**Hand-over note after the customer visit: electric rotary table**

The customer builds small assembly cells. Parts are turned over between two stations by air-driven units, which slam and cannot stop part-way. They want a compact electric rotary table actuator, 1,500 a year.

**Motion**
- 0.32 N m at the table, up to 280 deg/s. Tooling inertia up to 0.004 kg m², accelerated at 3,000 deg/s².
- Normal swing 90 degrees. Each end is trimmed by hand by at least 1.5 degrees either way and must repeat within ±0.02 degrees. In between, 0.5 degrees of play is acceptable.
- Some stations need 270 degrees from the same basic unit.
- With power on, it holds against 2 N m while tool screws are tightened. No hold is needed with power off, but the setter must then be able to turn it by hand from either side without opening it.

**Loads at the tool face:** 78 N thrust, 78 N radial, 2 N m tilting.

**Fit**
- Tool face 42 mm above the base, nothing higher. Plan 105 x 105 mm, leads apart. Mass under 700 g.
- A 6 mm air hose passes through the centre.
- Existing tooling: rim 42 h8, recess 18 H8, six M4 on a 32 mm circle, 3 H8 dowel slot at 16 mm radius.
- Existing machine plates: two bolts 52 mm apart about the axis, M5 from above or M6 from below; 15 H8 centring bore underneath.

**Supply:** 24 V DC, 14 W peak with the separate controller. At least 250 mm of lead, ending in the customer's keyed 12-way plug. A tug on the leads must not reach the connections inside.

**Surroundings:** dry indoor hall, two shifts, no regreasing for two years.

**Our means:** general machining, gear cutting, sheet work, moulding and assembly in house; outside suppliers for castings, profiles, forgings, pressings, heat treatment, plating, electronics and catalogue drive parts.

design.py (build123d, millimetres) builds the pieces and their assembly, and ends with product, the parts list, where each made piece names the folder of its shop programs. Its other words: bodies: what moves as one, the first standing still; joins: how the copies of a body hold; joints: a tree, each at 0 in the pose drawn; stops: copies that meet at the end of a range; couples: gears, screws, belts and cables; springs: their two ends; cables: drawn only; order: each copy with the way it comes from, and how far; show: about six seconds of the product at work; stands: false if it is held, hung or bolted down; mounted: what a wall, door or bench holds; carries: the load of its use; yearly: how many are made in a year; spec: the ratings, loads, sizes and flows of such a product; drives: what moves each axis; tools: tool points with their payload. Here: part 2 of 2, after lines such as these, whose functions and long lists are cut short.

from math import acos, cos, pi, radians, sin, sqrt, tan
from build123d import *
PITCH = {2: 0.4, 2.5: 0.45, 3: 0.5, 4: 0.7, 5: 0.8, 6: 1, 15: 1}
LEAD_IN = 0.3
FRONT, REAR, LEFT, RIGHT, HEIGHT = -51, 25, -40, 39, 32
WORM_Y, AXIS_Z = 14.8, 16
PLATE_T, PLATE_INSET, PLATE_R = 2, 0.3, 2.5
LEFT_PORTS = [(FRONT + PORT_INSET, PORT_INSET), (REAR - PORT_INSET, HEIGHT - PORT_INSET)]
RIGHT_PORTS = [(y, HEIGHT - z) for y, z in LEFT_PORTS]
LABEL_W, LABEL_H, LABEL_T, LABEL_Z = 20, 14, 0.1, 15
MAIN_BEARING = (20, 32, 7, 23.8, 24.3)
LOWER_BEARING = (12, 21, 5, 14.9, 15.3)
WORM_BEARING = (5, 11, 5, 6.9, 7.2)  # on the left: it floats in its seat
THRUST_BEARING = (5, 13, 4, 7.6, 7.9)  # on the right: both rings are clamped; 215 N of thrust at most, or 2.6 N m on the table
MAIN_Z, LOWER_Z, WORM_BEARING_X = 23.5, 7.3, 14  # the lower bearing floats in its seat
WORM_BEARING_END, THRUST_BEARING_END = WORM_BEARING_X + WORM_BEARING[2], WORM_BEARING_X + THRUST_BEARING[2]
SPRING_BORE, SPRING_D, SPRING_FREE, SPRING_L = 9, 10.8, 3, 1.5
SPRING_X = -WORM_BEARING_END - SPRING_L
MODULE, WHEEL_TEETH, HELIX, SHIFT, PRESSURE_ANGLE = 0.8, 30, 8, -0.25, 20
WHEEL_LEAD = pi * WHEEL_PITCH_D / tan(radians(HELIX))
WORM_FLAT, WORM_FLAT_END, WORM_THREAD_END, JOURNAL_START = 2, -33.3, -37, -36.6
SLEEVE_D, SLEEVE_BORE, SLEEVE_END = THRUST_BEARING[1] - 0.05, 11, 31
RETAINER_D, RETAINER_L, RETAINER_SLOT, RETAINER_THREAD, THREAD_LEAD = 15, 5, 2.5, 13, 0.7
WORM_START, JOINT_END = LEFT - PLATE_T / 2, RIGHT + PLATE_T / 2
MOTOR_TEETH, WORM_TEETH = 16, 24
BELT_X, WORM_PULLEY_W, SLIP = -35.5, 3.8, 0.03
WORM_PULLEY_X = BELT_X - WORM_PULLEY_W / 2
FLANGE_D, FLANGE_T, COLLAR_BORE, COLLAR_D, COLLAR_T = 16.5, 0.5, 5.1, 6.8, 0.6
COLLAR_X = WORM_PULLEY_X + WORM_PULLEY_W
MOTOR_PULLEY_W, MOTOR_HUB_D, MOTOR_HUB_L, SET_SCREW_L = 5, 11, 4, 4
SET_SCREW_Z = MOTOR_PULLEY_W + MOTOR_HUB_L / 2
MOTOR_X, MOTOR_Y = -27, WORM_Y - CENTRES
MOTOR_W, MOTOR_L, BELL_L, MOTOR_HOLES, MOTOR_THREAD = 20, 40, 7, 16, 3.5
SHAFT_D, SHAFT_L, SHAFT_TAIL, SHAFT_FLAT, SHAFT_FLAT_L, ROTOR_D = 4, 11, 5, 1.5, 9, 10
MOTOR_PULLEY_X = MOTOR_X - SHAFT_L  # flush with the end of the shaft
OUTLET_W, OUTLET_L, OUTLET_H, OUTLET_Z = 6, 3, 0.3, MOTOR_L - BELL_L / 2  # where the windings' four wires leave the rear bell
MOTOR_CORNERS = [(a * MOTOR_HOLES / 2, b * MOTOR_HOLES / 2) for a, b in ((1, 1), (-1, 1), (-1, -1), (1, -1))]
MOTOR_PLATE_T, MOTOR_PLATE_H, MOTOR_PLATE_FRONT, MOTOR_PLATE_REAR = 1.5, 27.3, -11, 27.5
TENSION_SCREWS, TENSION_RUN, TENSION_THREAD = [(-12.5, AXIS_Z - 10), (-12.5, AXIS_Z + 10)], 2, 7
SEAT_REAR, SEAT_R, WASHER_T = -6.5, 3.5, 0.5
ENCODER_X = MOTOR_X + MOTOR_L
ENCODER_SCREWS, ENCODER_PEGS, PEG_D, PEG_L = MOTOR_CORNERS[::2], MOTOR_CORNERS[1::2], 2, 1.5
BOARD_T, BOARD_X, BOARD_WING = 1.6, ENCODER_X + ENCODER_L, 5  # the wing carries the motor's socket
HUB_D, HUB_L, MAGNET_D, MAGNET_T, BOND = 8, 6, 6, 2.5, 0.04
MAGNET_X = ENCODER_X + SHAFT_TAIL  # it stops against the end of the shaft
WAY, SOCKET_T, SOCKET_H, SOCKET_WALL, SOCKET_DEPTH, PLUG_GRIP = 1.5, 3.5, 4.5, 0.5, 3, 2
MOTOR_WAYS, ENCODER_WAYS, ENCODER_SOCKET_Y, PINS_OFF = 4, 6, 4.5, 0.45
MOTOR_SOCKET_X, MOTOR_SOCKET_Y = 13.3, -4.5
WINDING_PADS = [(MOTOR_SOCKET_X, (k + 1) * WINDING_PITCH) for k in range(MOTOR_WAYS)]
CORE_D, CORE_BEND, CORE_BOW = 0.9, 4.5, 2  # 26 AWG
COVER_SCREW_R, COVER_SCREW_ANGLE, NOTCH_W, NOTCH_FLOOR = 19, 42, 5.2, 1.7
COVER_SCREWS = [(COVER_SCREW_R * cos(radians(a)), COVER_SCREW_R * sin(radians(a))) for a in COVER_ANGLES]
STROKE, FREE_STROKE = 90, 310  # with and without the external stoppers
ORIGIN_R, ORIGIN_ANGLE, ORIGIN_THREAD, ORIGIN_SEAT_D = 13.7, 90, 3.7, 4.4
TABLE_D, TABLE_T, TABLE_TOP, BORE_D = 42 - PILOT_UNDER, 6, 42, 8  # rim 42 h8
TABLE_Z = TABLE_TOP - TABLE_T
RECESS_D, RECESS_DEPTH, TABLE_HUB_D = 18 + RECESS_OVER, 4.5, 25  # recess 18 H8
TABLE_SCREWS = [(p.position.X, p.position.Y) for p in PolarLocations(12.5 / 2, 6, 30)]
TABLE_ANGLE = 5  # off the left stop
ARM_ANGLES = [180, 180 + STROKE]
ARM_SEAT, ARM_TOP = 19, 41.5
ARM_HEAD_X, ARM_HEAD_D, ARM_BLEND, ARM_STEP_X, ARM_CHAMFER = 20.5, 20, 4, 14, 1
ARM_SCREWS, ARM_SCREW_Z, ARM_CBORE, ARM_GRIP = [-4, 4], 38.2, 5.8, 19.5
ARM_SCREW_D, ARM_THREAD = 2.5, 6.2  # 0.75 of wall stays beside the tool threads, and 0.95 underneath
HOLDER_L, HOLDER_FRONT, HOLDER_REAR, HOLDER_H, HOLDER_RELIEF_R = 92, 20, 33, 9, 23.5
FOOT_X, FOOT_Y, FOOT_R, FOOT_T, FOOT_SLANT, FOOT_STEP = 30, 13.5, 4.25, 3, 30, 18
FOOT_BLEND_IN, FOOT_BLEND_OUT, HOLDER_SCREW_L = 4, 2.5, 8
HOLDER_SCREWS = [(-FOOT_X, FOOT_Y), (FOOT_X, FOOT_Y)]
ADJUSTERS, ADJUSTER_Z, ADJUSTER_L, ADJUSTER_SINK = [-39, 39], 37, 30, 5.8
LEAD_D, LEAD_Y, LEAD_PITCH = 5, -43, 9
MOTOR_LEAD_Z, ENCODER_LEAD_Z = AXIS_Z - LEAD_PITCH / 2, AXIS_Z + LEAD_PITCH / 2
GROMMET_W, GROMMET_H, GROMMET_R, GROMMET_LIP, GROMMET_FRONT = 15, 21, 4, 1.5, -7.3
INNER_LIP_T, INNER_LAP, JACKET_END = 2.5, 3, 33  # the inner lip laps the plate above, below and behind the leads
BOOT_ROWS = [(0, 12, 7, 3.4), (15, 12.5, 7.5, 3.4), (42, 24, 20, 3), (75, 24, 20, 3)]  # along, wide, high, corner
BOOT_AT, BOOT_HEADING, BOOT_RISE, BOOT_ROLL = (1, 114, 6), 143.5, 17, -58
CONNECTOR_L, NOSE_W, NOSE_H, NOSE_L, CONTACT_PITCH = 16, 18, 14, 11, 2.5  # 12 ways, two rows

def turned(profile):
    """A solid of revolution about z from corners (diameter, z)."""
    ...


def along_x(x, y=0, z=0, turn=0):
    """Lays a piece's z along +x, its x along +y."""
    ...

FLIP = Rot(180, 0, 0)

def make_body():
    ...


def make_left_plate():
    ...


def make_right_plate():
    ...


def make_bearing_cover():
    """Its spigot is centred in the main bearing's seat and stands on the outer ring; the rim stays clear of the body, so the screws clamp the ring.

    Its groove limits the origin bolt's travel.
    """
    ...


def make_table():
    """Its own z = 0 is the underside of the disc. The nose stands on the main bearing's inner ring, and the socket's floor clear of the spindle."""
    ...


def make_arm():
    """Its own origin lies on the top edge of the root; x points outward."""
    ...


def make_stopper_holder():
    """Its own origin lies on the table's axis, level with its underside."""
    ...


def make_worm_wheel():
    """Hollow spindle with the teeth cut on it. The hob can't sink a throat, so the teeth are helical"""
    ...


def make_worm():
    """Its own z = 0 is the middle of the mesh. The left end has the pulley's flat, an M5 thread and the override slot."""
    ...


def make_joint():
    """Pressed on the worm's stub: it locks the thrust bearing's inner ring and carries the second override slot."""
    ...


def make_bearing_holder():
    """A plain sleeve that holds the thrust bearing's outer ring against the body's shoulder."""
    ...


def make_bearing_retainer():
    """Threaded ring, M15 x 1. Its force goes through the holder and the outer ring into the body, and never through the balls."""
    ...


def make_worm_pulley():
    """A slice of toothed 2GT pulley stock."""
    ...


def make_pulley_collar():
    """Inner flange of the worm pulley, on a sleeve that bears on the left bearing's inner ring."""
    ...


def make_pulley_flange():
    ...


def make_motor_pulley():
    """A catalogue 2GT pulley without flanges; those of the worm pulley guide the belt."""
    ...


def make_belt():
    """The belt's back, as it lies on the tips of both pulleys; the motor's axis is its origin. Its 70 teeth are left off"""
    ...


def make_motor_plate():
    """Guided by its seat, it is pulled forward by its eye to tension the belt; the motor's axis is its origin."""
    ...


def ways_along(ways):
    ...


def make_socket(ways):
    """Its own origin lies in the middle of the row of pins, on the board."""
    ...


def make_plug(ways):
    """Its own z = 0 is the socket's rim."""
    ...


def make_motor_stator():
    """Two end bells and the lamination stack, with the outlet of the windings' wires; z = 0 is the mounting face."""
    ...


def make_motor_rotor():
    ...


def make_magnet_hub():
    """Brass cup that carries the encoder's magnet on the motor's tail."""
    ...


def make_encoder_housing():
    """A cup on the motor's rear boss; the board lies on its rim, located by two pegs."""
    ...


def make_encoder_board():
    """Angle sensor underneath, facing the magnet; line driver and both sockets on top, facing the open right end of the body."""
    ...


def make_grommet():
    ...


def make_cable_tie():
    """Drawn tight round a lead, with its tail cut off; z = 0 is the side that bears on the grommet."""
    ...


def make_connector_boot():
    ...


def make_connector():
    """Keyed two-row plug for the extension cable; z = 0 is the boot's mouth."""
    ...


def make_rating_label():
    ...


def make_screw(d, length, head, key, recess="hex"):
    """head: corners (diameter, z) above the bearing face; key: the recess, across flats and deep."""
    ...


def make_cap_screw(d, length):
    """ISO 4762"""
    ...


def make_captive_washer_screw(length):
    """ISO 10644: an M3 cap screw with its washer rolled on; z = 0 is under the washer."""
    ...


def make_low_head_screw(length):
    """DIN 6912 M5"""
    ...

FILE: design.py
def make_pan_screw(d, length):
    """ISO 7045"""
    head, high = {2: (4, 1.6), 2.5: (5, 2.1)}[d]
    return make_screw(d, length, [(head, 0), (head, 0.45 * high), (0.85 * head, 0.8 * high), (0.6 * head, high)], (d, 0.6 * high), "cross")


def make_button_screw(length):
    """ISO 7380 M2.5"""
    return make_screw(2.5, length, [(4.7, 0), (4.7, 0.2), (4.3, 0.55), (3.3, 1.1), (1.9, 1.4)], (1.5, 1))


def make_set_screw(d, length):
    """ISO 4026"""
    with BuildPart() as screw:
        Cylinder(d / 2, length, align=(Align.CENTER, Align.CENTER, Align.MAX))
        chamfer(screw.edges().sort_by(Axis.Z)[0], 0.12 * d)
        with BuildSketch():
            RegularPolygon(d / 4, 6, major_radius=False)
        extrude(amount=-0.45 * d, mode=Mode.SUBTRACT)
    return screw.part


def make_nut(height):
    """M5: ISO 4032, or ISO 4035 if thin"""
    crown = turned([(5, 0), (8, 0), (9.4, 0.5), (9.4, height - 0.5), (8, height), (5, height)])
    with BuildPart() as nut:
        with BuildSketch():
            RegularPolygon(8 / 2, 6, major_radius=False)
        extrude(amount=height)
        add(crown, mode=Mode.INTERSECT)
    return nut.part


def make_ring(bore, outside, width, edge=0):
    """A disc magnet, one ring of a bearing, or a wave spring at its fitted length."""
    with BuildPart() as ring:
        Cylinder(outside / 2, width, align=(Align.CENTER, Align.CENTER, Align.MIN))
        if edge:
            chamfer(ring.edges().filter_by(GeomType.CIRCLE), edge)
        if bore:
            Hole(bore / 2)
    return ring.part


def make_bearing(bore, outside, width, inner, outer):
    return make_ring(bore, inner, width), make_ring(outer, outside, width, LEAD_IN)


# ---------------------------------------------------------------- assembly

ON_TABLE = Rot(0, 0, TABLE_ANGLE)
ON_BOOT = Pos(BOOT_AT) * Rot(0, 0, BOOT_HEADING) * Rot(0, -BOOT_RISE, 0) * along_x(0, turn=BOOT_ROLL)


def on_worm(x):
    return along_x(x, WORM_Y, AXIS_Z, TABLE_ANGLE * WHEEL_TEETH)


def on_motor(x):
    return along_x(x, MOTOR_Y, AXIS_Z)


MOTOR_SOCKET = on_motor(BOARD_X + BOARD_T) * Pos(MOTOR_SOCKET_X, MOTOR_SOCKET_Y, 0) * Rot(0, 0, -90)
ENCODER_SOCKET = on_motor(BOARD_X + BOARD_T) * Pos(0, ENCODER_SOCKET_Y, 0)
MOTOR_PLUG, ENCODER_PLUG = (socket * Pos(0, -PINS_OFF, SOCKET_H) for socket in (MOTOR_SOCKET, ENCODER_SOCKET))

if __name__ == "__main__":
    main_inner, main_outer = make_bearing(*MAIN_BEARING)
    lower_inner, lower_outer = make_bearing(*LOWER_BEARING)
    worm_inner, worm_outer = make_bearing(*WORM_BEARING)
    thrust_inner, thrust_outer = make_bearing(*THRUST_BEARING)
    arm, arm_screw, table_screw, holder_screw = make_arm(), make_cap_screw(ARM_SCREW_D, 25), make_cap_screw(2.5, 8), make_low_head_screw(HOLDER_SCREW_L)
    adjuster, lock_nut, cover_screw = make_set_screw(5, ADJUSTER_L), make_nut(4.7), make_button_screw(6)
    side_screw, motor_screw, encoder_screw = make_pan_screw(2.5, 8), make_cap_screw(2, 4), make_pan_screw(2, 14)
    tension_screw, cable_tie = make_captive_washer_screw(8), make_cable_tie()
    side_places = [along_x(LEFT - PLATE_T, y, z) * FLIP for y, z in LEFT_PORTS] + [along_x(RIGHT + PLATE_T, y, z) for y, z in RIGHT_PORTS]
    plate_face, rearward = MOTOR_X - MOTOR_PLATE_T, Rot(-90, 0, 0) * Rot(0, 0, 90)
    assembly = Compound(children=[
        make_body(),  # Body-1
        along_x(LEFT - PLATE_T) * make_left_plate(),  # Left plate-1
        along_x(RIGHT) * make_right_plate(),  # Right plate-1
        *[place * side_screw for place in side_places],  # Side screw
        Pos((LEFT + RIGHT) / 2, FRONT, LABEL_Z) * Rot(90, 0, 0) * make_rating_label(),  # Rating label-1
        Pos(0, 0, LOWER_Z) * lower_inner,  # Lower bearing inner-1
        Pos(0, 0, LOWER_Z) * lower_outer,  # Lower bearing outer-1
        ON_TABLE * make_worm_wheel(),  # Worm wheel-1
        Pos(0, 0, MAIN_Z) * main_inner,  # Main bearing inner-1
        Pos(0, 0, MAIN_Z) * main_outer,  # Main bearing outer-1
        Pos(0, 0, HEIGHT) * make_bearing_cover(),  # Bearing cover-1
        *[Pos(x, y, HEIGHT + NOTCH_FLOOR) * cover_screw for x, y in COVER_SCREWS],  # Cover screw
        ON_TABLE * Pos(0, 0, TABLE_Z) * make_table(),  # Table-1
        *[ON_TABLE * Pos(x, y, TABLE_TOP - RECESS_DEPTH) * table_screw for x, y in TABLE_SCREWS],  # Table screw
        ON_TABLE * Rot(0, 0, ORIGIN_ANGLE) * Pos(ORIGIN_R, 0, TABLE_Z) * FLIP * make_pan_screw(2, 3),  # Origin bolt-1
        *[ON_TABLE * Rot(0, 0, angle) * Pos(ARM_SEAT, 0, ARM_TOP) * arm for angle in ARM_ANGLES],  # Arm
        *[ON_TABLE * Rot(0, 0, angle) * along_x(ARM_SEAT + ARM_GRIP, y, ARM_SCREW_Z) * arm_screw for angle in ARM_ANGLES for y in ARM_SCREWS],  # Arm screw
        Pos(0, 0, HEIGHT) * make_stopper_holder(),  # Stopper holder-1
        *[Pos(x, y, HEIGHT + FOOT_T) * holder_screw for x, y in HOLDER_SCREWS],  # Holder screw
        *[Pos(x, ARM_HEAD_D / 2 + ADJUSTER_L, ADJUSTER_Z) * rearward * adjuster for x in ADJUSTERS],  # Adjuster bolt
        *[Pos(x, HOLDER_REAR, ADJUSTER_Z) * rearward * lock_nut for x in ADJUSTERS],  # Lock nut
        on_worm(0) * make_worm(),  # Worm-1
        on_worm(SPRING_X) * make_ring(SPRING_BORE, SPRING_D, SPRING_L),  # Wave spring-1
        on_worm(-WORM_BEARING_END) * worm_inner,  # Worm bearing inner-1
        on_worm(-WORM_BEARING_END) * worm_outer,  # Worm bearing outer-1
        on_worm(WORM_BEARING_X) * thrust_inner,  # Thrust bearing inner-1
        on_worm(WORM_BEARING_X) * thrust_outer,  # Thrust bearing outer-1
        on_worm(THRUST_BEARING_END) * make_joint(),  # Joint-1
        on_worm(THRUST_BEARING_END) * make_bearing_holder(),  # Bearing holder-1
        along_x(SLEEVE_END, WORM_Y, AXIS_Z) * make_bearing_retainer(),  # Bearing retainer-1
        on_worm(COLLAR_X) * make_pulley_collar(),  # Pulley collar-1
        on_worm(WORM_PULLEY_X) * make_worm_pulley(),  # Worm pulley-1
        on_worm(WORM_PULLEY_X - FLANGE_T) * make_pulley_flange(),  # Pulley flange-1
        on_worm(WORM_PULLEY_X - FLANGE_T) * FLIP * make_nut(2.5),  # Pulley nut-1
        on_motor(BELT_X) * make_belt(),  # Belt-1
        on_motor(MOTOR_PULLEY_X) * make_motor_pulley(),  # Motor pulley-1
        on_motor(MOTOR_PULLEY_X) * along_x(SHAFT_FLAT + SET_SCREW_L, 0, SET_SCREW_Z) * make_set_screw(2.5, SET_SCREW_L),  # Pulley set screw-1
        on_motor(plate_face) * make_motor_plate(),  # Motor plate-1
        *[along_x(plate_face, y, z) * FLIP * tension_screw for y, z in TENSION_SCREWS],  # Tension screw
        on_motor(MOTOR_X) * make_motor_stator(),  # Motor stator-1
        on_motor(MOTOR_X) * make_motor_rotor(),  # Motor rotor-1
        *[on_motor(plate_face) * Pos(x, y, 0) * FLIP * motor_screw for x, y in MOTOR_CORNERS],  # Motor screw
        on_motor(MAGNET_X + MAGNET_T - HUB_L) * make_magnet_hub(),  # Magnet hub-1
        on_motor(MAGNET_X) * make_ring(0, MAGNET_D, MAGNET_T, 0.15),  # Encoder magnet-1
        on_motor(ENCODER_X) * make_encoder_housing(),  # Encoder housing-1
        on_motor(BOARD_X) * make_encoder_board(),  # Encoder board-1
        *[on_motor(BOARD_X + BOARD_T) * Pos(x, y, 0) * encoder_screw for x, y in ENCODER_SCREWS],  # Encoder screw
        MOTOR_SOCKET * make_socket(MOTOR_WAYS),  # Motor socket-1
        MOTOR_PLUG * make_plug(MOTOR_WAYS),  # Motor plug-1
        ENCODER_SOCKET * make_socket(ENCODER_WAYS),  # Encoder socket-1
        ENCODER_PLUG * make_plug(ENCODER_WAYS),  # Encoder plug-1
        along_x(RIGHT, LEAD_Y, AXIS_Z) * make_grommet(),  # Grommet-1
        *[along_x(RIGHT - INNER_LIP_T, LEAD_Y, z, turn) * cable_tie for z, turn in ((MOTOR_LEAD_Z, -90), (ENCODER_LEAD_Z, 90))],  # Cable tie
        ON_BOOT * make_connector_boot(),  # Connector boot-1
        ON_BOOT * Pos(0, 0, BOOT_ROWS[-1][0]) * make_connector(),  # Connector-1
    ])


def copies(name, count):
    return [f"{name}-{k + 1}" for k in range(count)]


def thread(d, start, way, length, male=False):
    return {"male": male, "d": d, "pitch": PITCH[d], "from": list(start), "to": list(Vector(start) + Vector(way) * length)}


def made(folder, material, finish, **more):
    return {"folder": folder, "material": material, "finish": finish, **more}


def put(names, way, travel, **more):
    return {"put": [names] if isinstance(names, str) else names, "from": list(way), "travel": travel, **more}


def cable(d, finish, points, first, last):
    """A cable through points of the frame; it leaves along first and arrives along last."""
    points = [Vector(p) for p in points]
    ways = [Vector(first), *[(c - b) / (c - b).length**2 + (b - a) / (b - a).length**2 for a, b, c in zip(points, points[1:], points[2:])], Vector(last)]
    return {"d": d, "finish": finish, "through": [["frame", list(p), list(w.normalized())] for p, w in zip(points, ways)]}


def spot(place, x, y, z):
    return (place * Pos(x, y, z)).position


def lead(z, loop, side):
    """One jacketed lead: through the grommet, round its loop on the bench, and up the boot to the connector."""
    in_boot = [spot(ON_BOOT, side * LEAD_D / 2, 0, along) for along in (0, BOOT_ROWS[1][0], BOOT_ROWS[-1][0] - CONNECTOR_L)]
    straight = [(x, LEAD_Y, z) for x in (JACKET_END, RIGHT + PLATE_T, RIGHT + PLATE_T + GROMMET_LIP)]
    return cable(LEAD_D, "#d2cbb4 plastic", straight + loop + in_boot, FROM_RIGHT, in_boot[-1] - in_boot[-2])


def core(colour, *stations):
    """One insulated core through stations (point, direction) of the frame."""
    return {"d": CORE_D, "finish": f"{colour} plastic", "through": [["frame", list(p), list(Vector(way).normalized())] for p, way in stations]}


def wires(plug, colours, z, folds, lay, bow=0):
    """The cores of a lead, from their plug to the end of the jacket. Each is folded back through a point (y, z), as slack for plugging."""
    cores, out = [], Vector(CORE_BEND, 0, 0)
    for k, (x, colour, fold) in enumerate(zip(ways_along(len(colours)), colours, folds)):
        start = spot(plug, x, 0, PLUG_GRIP)
        middle, end = Vector(start.X, *fold), spot(along_x(start.X, LEAD_Y, z, lay), x / 2, (k % 2 - 0.5) * CORE_D, 0)
        there, back = (middle - start).normalized(), (end - middle).normalized()
        cores.append(core(colour, (start, out), ((start + middle) / 2 + out, there), (middle, -out),
                          ((middle + end) / 2 - out + back.cross(Vector(bow, 0, 0)), back), (end, out), ((JACKET_END, end.Y, end.Z), out)))
    return cores


def winding_wires(colours):
    """The motor's own wires, from their outlet to the holes in the encoder board."""
    cores = []
    for across, colour, (x, y) in zip(ways_along(len(colours)), colours, WINDING_PADS):
        outlet, bend = spot(on_motor(MOTOR_X), MOTOR_W / 2 + OUTLET_H, across, OUTLET_Z), x - MOTOR_W / 2 - OUTLET_H
        cores.append(core(colour, (outlet, FROM_REAR), (outlet + Vector(bend, bend, 0), FROM_RIGHT), (spot(on_motor(BOARD_X), x, y, 0), FROM_RIGHT)))
    return cores


FROM_ABOVE, FROM_BELOW, FROM_LEFT, FROM_RIGHT, FROM_FRONT, FROM_REAR = (0, 0, 1), (0, 0, -1), (-1, 0, 0), (1, 0, 0), (0, -1, 0), (0, 1, 0)
MOTOR_LOOP = [(60, -39.5, 9), (84, -19, 4), (98, 8, 3), (88, 43, 3), (60, 65, 3), (26, 87, 3), (10, 103.5, 3)]
ENCODER_LOOP = [(60, -41.5, 18.5), (83, -30, 11), (102, -3, 6), (99, 39, 3), (68, 66, 3), (48, 76, 3), (28, 92, 6)]
ARM_WAYS = [tuple(spot(ON_TABLE * Rot(0, 0, angle), 1, 0, 0)) for angle in ARM_ANGLES]
BOOT_WAY = tuple(spot(ON_BOOT, 0, 0, 1) - ON_BOOT.position)
MOTOR_FOLDS = [(MOTOR_Y + 2, MOTOR_LEAD_Z - z) for z in ways_along(MOTOR_WAYS)]
ENCODER_FOLDS = [(MOTOR_Y - WAY + y, ENCODER_LEAD_Z + 8.5) for y in ways_along(ENCODER_WAYS)]
WINDING_COLOURS = ["brown", "red", "orange", "yellow"]
STEPPER = "hybrid stepper motor NEMA 8, 20 x 20 x 40, 1.8 deg, 0.6 A, 6.5 ohm, 3.5 mH, 0.036 N m holding, double shaft, for 24 V drive"

product = {
    "name": "Electric rotary table with external stoppers",
    "yearly": 1500,
    "pieces": {
        "Body": made("body", "aluminium 6063-T6", "anodised aluminium", threads=[thread(RETAINER_D, (RIGHT, WORM_Y, AXIS_Z), FROM_LEFT, RETAINER_THREAD)]),
        "Left plate": made("left_plate", "aluminium 5052-H32", "anodised aluminium"),
        "Right plate": made("right_plate", "aluminium 5052-H32", "anodised aluminium"),
        "Bearing cover": made("bearing_cover", "aluminium 6061-T6", "anodised aluminium"),
        "Table": made("table", "aluminium 6061-T6", "anodised aluminium"),
        "Arm": made("arm", "steel C45", "#7a7068 nickel"),
        "Stopper holder": made("stopper_holder", "aluminium 6061-T6", "anodised aluminium",
                               threads=[thread(5, (x, HOLDER_REAR, ADJUSTER_Z - HEIGHT), FROM_FRONT, HOLDER_REAR - HOLDER_FRONT) for x in ADJUSTERS]),
        "Worm wheel": made("worm_wheel", "stainless steel 420", "stainless steel"),
        "Worm": made("worm", "stainless steel 420", "stainless steel", threads=[thread(5, (0, 0, WORM_START), FROM_ABOVE, WORM_THREAD_END - WORM_START, male=True)]),
        "Joint": made("joint", "stainless steel 303", "stainless steel"),
        "Bearing holder": made("bearing_holder", "alloy steel 42CrMo4", "blackened steel"),
        "Bearing retainer": made("bearing_retainer", "alloy steel 42CrMo4", "blackened steel",
                                 threads=[thread(RETAINER_D, (0, 0, 0), FROM_ABOVE, RETAINER_L, male=True)]),
        "Worm pulley": made("worm_pulley", "aluminium 6061-T6", "aluminium"),
        "Pulley collar": made("pulley_collar", "stainless steel 303", "stainless steel"),
        "Pulley flange": made("pulley_flange", "stainless steel 304", "stainless steel"),
        "Motor plate": made("motor_plate", "steel DC01", "zinc steel"),
        "Magnet hub": made("magnet_hub", "brass C360", "brass"),
        "Encoder housing": made("encoder_housing", "PBT-GF30", "black plastic"),
        "Encoder board": made("encoder_board", "FR4", "green plastic"),
        "Grommet": made("grommet", "rubber NBR", "#858583 rubber"),
        "Connector boot": made("connector_boot", "TPE", "#7d766c plastic"),
        "Motor stator": {"bought": STEPPER, "finish": "blackened steel", "material": "steel", "grams": 60, "threads": [
            *[thread(2, (x, y, 0), FROM_ABOVE, MOTOR_THREAD) for x, y in MOTOR_CORNERS],
            *[thread(2, (x, y, MOTOR_L), FROM_BELOW, MOTOR_THREAD) for x, y in ENCODER_SCREWS]]},
        "Motor rotor": {"bought": STEPPER, "finish": "steel", "material": "steel", "grams": 18},
        "Motor pulley": {"bought": "timing pulley 2GT, 16 teeth, bore 4, with hub, no flanges", "finish": "aluminium", "material": "aluminium", "grams": 1.5,
                         "threads": [thread(2.5, (MOTOR_HUB_D / 2, 0, SET_SCREW_Z), FROM_LEFT, (MOTOR_HUB_D - SHAFT_D) / 2)]},
        "Belt": {"bought": "toothed belt 140-2GT-3, glass cords", "finish": "black rubber", "material": "rubber", "grams": 0.6},
        "Encoder magnet": {"bought": "MAGNET 6x2.5"},  # N35H, magnetised across its diameter
        "Encoder socket": {"bought": "socket JST B6B-ZR, 6 ways, 1 A", "finish": "white plastic", "material": "PA6", "grams": 0.2},
        "Encoder plug": {"bought": "plug JST ZHR-6, 6 ways, 1 A", "finish": "white plastic", "material": "PA6", "grams": 0.2},
        "Motor socket": {"bought": "socket JST B4B-ZR, 4 ways, 1 A", "finish": "white plastic", "material": "PA6", "grams": 0.2},
        "Motor plug": {"bought": "plug JST ZHR-4, 4 ways, 1 A", "finish": "white plastic", "material": "PA6", "grams": 0.2},
        "Connector": {"bought": "keyed cable plug, 12 ways, 3 A", "finish": "black plastic", "material": "PBT-GF30", "grams": 6},
        "Cable tie": {"bought": "cable tie 2.5 x 100, 80 N", "finish": "white plastic", "material": "PA6", "grams": 0.1},
        "Rating label": {"bought": "self-adhesive polyester label 20 x 14", "finish": "#c4c6c6 plastic", "material": "PET", "grams": 0.04},
        "Main bearing inner": {"bought": "BEARING 6804"},
        "Main bearing outer": {"bought": "BEARING 6804"},
        "Lower bearing inner": {"bought": "BEARING 6801"},
        "Lower bearing outer": {"bought": "BEARING 6801"},
        "Worm bearing inner": {"bought": "BEARING 685"},
        "Worm bearing outer": {"bought": "BEARING 685"},
        "Thrust bearing inner": {"bought": "BEARING 695"},
        "Thrust bearing outer": {"bought": "BEARING 695"},
        "Wave spring": {"bought": f"crest-to-crest wave spring {SPRING_D} x {SPRING_BORE}, free length {SPRING_FREE}, 40 N at {SPRING_L}",
                        "finish": "stainless steel", "material": "stainless steel", "grams": 0.2},  # its waves are left off
        # Screws and nuts that turn with a shaft, those of the cover and the motor, and the bearing retainer are set with medium thread locker.
        "Side screw": {"bought": "ISO7045 M2.5x8"},
        "Cover screw": {"bought": "ISO7380 M2.5x6", "finish": "zinc steel"},
        "Table screw": {"bought": "ISO4762 M2.5x8", "finish": "zinc steel"},
        "Origin bolt": {"bought": "ISO7045 M2x3"},
        "Arm screw": {"bought": "ISO4762 M2.5x25", "finish": "nickel"},
        "Holder screw": {"bought": "low-head socket screw DIN 6912 M5 x 8", "finish": "nickel", "material": "steel", "grams": 2.4,  # 5 mm of thread in aluminium: 2.5 N m at most
                         "threads": [thread(5, (0, 0, 0), FROM_BELOW, HOLDER_SCREW_L, male=True)]},
        "Adjuster bolt": {"bought": "ISO4026 M5x30", "finish": "zinc steel"},
        "Lock nut": {"bought": "ISO4032 M5"},
        "Pulley nut": {"bought": "ISO4035 M5"},
        "Pulley set screw": {"bought": "ISO4026 M2.5x4"},
        "Tension screw": {"bought": "cap screw with captive washer ISO 10644 M3 x 8", "finish": "zinc steel", "material": "steel", "grams": 0.9,
                          "threads": [thread(3, (0, 0, 0), FROM_BELOW, 8 - WASHER_T, male=True)]},
        "Motor screw": {"bought": "ISO4762 M2x4"},
        "Encoder screw": {"bought": "ISO7045 M2x14"},
    },
    "bodies": {
        "frame": ["Body-1"],
        "table": ["Table-1", "Worm wheel-1", "Main bearing inner-1", "Lower bearing inner-1", "Origin bolt-1",
                  *copies("Table screw", 6), *copies("Arm", 2), *copies("Arm screw", 4)],
        "worm": ["Worm-1", "Joint-1", "Pulley collar-1", "Worm pulley-1", "Pulley flange-1", "Pulley nut-1", "Worm bearing inner-1", "Thrust bearing inner-1"],
        "rotor": ["Motor rotor-1", "Motor pulley-1", "Pulley set screw-1", "Magnet hub-1", "Encoder magnet-1"],
    },
    "joins": [
        ["Lower bearing inner-1", "Worm wheel-1", "press"], ["Main bearing inner-1", "Worm wheel-1", "press"],
        ["Thrust bearing inner-1", "Worm-1", "press"], ["Joint-1", "Worm-1", "press"],
        ["Magnet hub-1", "Motor rotor-1", "glue"], ["Encoder magnet-1", "Magnet hub-1", "glue"],
        ["Encoder socket-1", "Encoder board-1", "solder"], ["Motor socket-1", "Encoder board-1", "solder"],
        ["Connector-1", "Connector boot-1", "press"], ["Rating label-1", "Body-1", "glue"],
        # the plugs hold by their contacts and friction ribs, and pull out by hand
        ["Encoder plug-1", "Encoder socket-1", "press"], ["Motor plug-1", "Motor socket-1", "press"],
    ],
    "joints": [
        {"name": "table", "type": "hinge", "on": "frame", "moves": "table", "at": [0, 0, MAIN_Z], "axis": [0, 0, 1], "range": [-TABLE_ANGLE, STROKE - TABLE_ANGLE]},
        {"name": "worm", "type": "hinge", "on": "frame", "moves": "worm", "at": [0, WORM_Y, AXIS_Z], "axis": [1, 0, 0]},
        {"name": "rotor", "type": "hinge", "on": "frame", "moves": "rotor", "at": [MOTOR_X, MOTOR_Y, AXIS_Z], "axis": [1, 0, 0]},
    ],
    # Each bolt sets its end of the stroke by 2 degrees (1.4 mm) either way and is locked by its nut; both stand at mid-setting
    "stops": [
        {"joint": "table", "at": -TABLE_ANGLE, "between": ["Arm-1", "Adjuster bolt-1"]},
        {"joint": "table", "at": STROKE - TABLE_ANGLE, "between": ["Arm-2", "Adjuster bolt-2"]},
    ],
    # The rotor drives the worm and the worm the wheel; they are listed as following the table
    "couples": [
        {"follows": "worm", "drive": "table", "ratio": WHEEL_TEETH, "between": ["Worm-1", "Worm wheel-1"]},
        {"follows": "rotor", "drive": "worm", "ratio": WORM_TEETH / MOTOR_TEETH, "between": ["Motor pulley-1", "Worm pulley-1"], "belt": "Belt-1"},
    ],
    "springs": [{"copy": "Wave spring-1", "from": ["frame", [SPRING_X, WORM_Y, AXIS_Z]], "to": ["frame", [-WORM_BEARING_END, WORM_Y, AXIS_Z]]}],
    # The stepper pulls 0.025 N m at low speed (0.71 of its holding torque) and 0.020 at 2100 rpm, or 280 deg/s, on 24 V.
    # Belt 1.5 x 95 %, less 0.003 N m for the bearings, then mesh 30 x 46 %: 0.45 N m at low speed and 0.35 at top speed.
    # The controller limits it to the rated 0.32; 0.004 kg m2 at 3000 deg/s2 asks 0.25 N m with the rotor.
    "drives": [{"joint": "table", "by": ["Motor stator-1", "Motor rotor-1"], "rated": 0.32, "peak": 0.45, "speed": 280, "brake": False}],
    "tools": [{"on": "Table-1", "at": [0, 0, TABLE_TOP], "payload_kg": 8}],  # as 78 N of thrust; its inertia may be 0.004 kg m2 at most
    # The controller is a separate unit for the switch cabinet; the leads end at the 12-way connector under the boot.
    # Motor rail: 24 V +-10 %, 14 W peak, chopped to 0.6 A a phase by the controller's two H-bridges
    #     -> ways 1-4 -> lower lead (26 AWG) -> motor plug, 1 A a way -> wing of the encoder board -> the motor's wires -> windings A and B.
    #     The two sine currents of 0.6 A peak heat the windings by 2.3 W, and by 40 % less at rest.
    # Encoder rail: 5 V, 0.15 A, from the controller -> ways 7, 8 -> upper lead -> encoder plug -> encoder board.
    # Encoder signals: A, /A, /B, B (RS-422, 800 counts a turn) -> upper lead -> ways 9-12 -> the controller's counter.
    # There is no brake, fan or limit switch. The stop button is wired to the controller's EMG input, which cuts the motor rail.
    # Under the boot the ten cores are crimped into the connector; the jackets are drawn up to its back
    "cables": [
        lead(MOTOR_LEAD_Z, MOTOR_LOOP, 1),
        lead(ENCODER_LEAD_Z, ENCODER_LOOP, -1),
        *wires(MOTOR_PLUG, WINDING_COLOURS, MOTOR_LEAD_Z, MOTOR_FOLDS, -90),
        *wires(ENCODER_PLUG, ["brown", "black", "red", "grey", "orange", "white"], ENCODER_LEAD_Z, ENCODER_FOLDS, -5, CORE_BOW),
        *winding_wires(WINDING_COLOURS),
    ],
    "order": [
        {"put": ["Body-1"]},
        put("Wave spring-1", FROM_RIGHT, 63),
        {"group": "worm shaft", "steps": [
            {"put": ["Worm-1"]},
            put(["Thrust bearing inner-1", "Thrust bearing outer-1"], FROM_RIGHT, 12),
            put("Joint-1", FROM_RIGHT, 8),
            put(["Worm bearing inner-1", "Worm bearing outer-1"], FROM_LEFT, 28)]},
        put("@worm shaft", FROM_RIGHT, 82),
        put("Bearing holder-1", FROM_RIGHT, 23),
        put("Bearing retainer-1", FROM_RIGHT, 11),  # 2 N m, with a straight forked bit over the joint; nothing is adjusted
        {"group": "spindle", "steps": [
            {"put": ["Worm wheel-1"]},
            put(["Lower bearing inner-1", "Lower bearing outer-1"], FROM_BELOW, 7),
            put(["Main bearing inner-1", "Main bearing outer-1"], FROM_ABOVE, 12)]},
        # 1.5 g of synthetic EP gear grease with MoS2, NLGI 1, go on the worm and the wheel's teeth first, for life; it is left undrawn
        put("@spindle", FROM_ABOVE, 27, lead=WHEEL_LEAD, at=[0, 0, AXIS_Z]),
        put("Bearing cover-1", FROM_ABOVE, 6),
        put(copies("Cover screw", 4), FROM_ABOVE, 10),  # crosswise, 0.3 N m
        {"group": "table top", "steps": [{"put": ["Table-1"]}, put("Origin bolt-1", FROM_BELOW, 8)]},
        put("@table top", FROM_ABOVE, 8),
        put(copies("Table screw", 6), FROM_ABOVE, 14),  # crosswise, 0.5 N m
        {"group": "magnet", "steps": [{"put": ["Magnet hub-1"]}, put("Encoder magnet-1", FROM_RIGHT, 5)]},
        {"group": "encoder board", "steps": [{"put": ["Encoder board-1"]}, put(["Encoder socket-1", "Motor socket-1"], FROM_RIGHT, 5)]},
        {"group": "motor", "steps": [
            {"put": ["Motor stator-1", "Motor rotor-1"]},
            put("Motor plate-1", FROM_LEFT, 14),
            put(copies("Motor screw", 4), FROM_LEFT, 16),
            put("Motor pulley-1", FROM_LEFT, 12),  # a flat pusher stops on the end of the shaft
            put("Pulley set screw-1", FROM_REAR, 40),
            put("@magnet", FROM_RIGHT, 6),
            put("Encoder housing-1", FROM_RIGHT, 10),
            put("@encoder board", FROM_RIGHT, 5),  # the motor's four wires are soldered into it
            put(copies("Encoder screw", 2), FROM_RIGHT, 20)]},
        put("@motor", FROM_LEFT, 72),
        put(copies("Tension screw", 2), FROM_LEFT, 24),
        put("Pulley collar-1", FROM_LEFT, 23),
        # The belt rides in on the worm pulley's teeth, slack. A force gauge in the motor plate's eye then pulls with 12 N while its screws are locked;
        # the plate is drawn where it ends up
        {"group": "belt", "steps": [{"put": ["Worm pulley-1"]}, put("Belt-1", FROM_LEFT, 6)]},
        put("@belt", FROM_LEFT, 10),
        put("Pulley flange-1", FROM_LEFT, 6),
        put("Pulley nut-1", FROM_LEFT, 6),
        put("Left plate-1", FROM_LEFT, 5),
        # The finished harness is plugged in from the right, 8 mm inside the open end. Ties, grommet, boot and connector come on its leads;
        # here each is put by itself
        put(["Motor plug-1", "Encoder plug-1"], FROM_RIGHT, 15),
        put(copies("Cable tie", 2), FROM_RIGHT, 8),
        {"group": "right side", "steps": [{"put": ["Right plate-1"]}, put("Grommet-1", FROM_FRONT, 18)]},
        put("@right side", FROM_RIGHT, 5),
        put(["Side screw-1", "Side screw-2"], FROM_LEFT, 10),
        put(["Side screw-3", "Side screw-4"], FROM_RIGHT, 10),
        put("Stopper holder-1", FROM_ABOVE, 14),
        put(copies("Holder screw", 2), FROM_ABOVE, 16),
        put(copies("Adjuster bolt", 2), FROM_REAR, 26),
        put(copies("Lock nut", 2), FROM_REAR, 9),
        put("Arm-1", ARM_WAYS[0], 30),
        put(["Arm screw-1", "Arm screw-2"], ARM_WAYS[0], 34),
        put("Arm-2", ARM_WAYS[1], 36),
        put(["Arm screw-3", "Arm screw-4"], ARM_WAYS[1], 40),
        put("Rating label-1", FROM_FRONT, 5),
        put("Connector boot-1", FROM_ABOVE, 50),
        put("Connector-1", BOOT_WAY, 20),
    ],
    "show": [
        {"move": {"table": -TABLE_ANGLE}, "seconds": 0.6},
        {"move": {"table": STROKE - TABLE_ANGLE}, "seconds": 1.6},
        {"move": {"table": STROKE / 2 - TABLE_ANGLE}, "seconds": 1},
        {"move": {"table": STROKE - TABLE_ANGLE}, "seconds": 1},
        {"move": {"table": -TABLE_ANGLE}, "seconds": 1.6},
        {"move": {"table": 0}, "seconds": 0.4},
    ],
    "stands": False,
    "mounted": ["Body-1"],
    "carries": [{"on": ["Table-1"], "newtons": 78}],
    "spec": {
        "grams": 610,
        "volts": 24,
        "watts": 14,  # peak, with the controller
        "mates": [["Table-1", "M4"], ["Table-1", "PCD 32"], ["Body-1", "M6"]],
        "loads": [{"joint": "table", "newton_metres": 0.32}, {"on": "Table-1", "newtons": 78, "way": [0, 1, 0], "at": [0, 0, TABLE_TOP]}],
    },
}
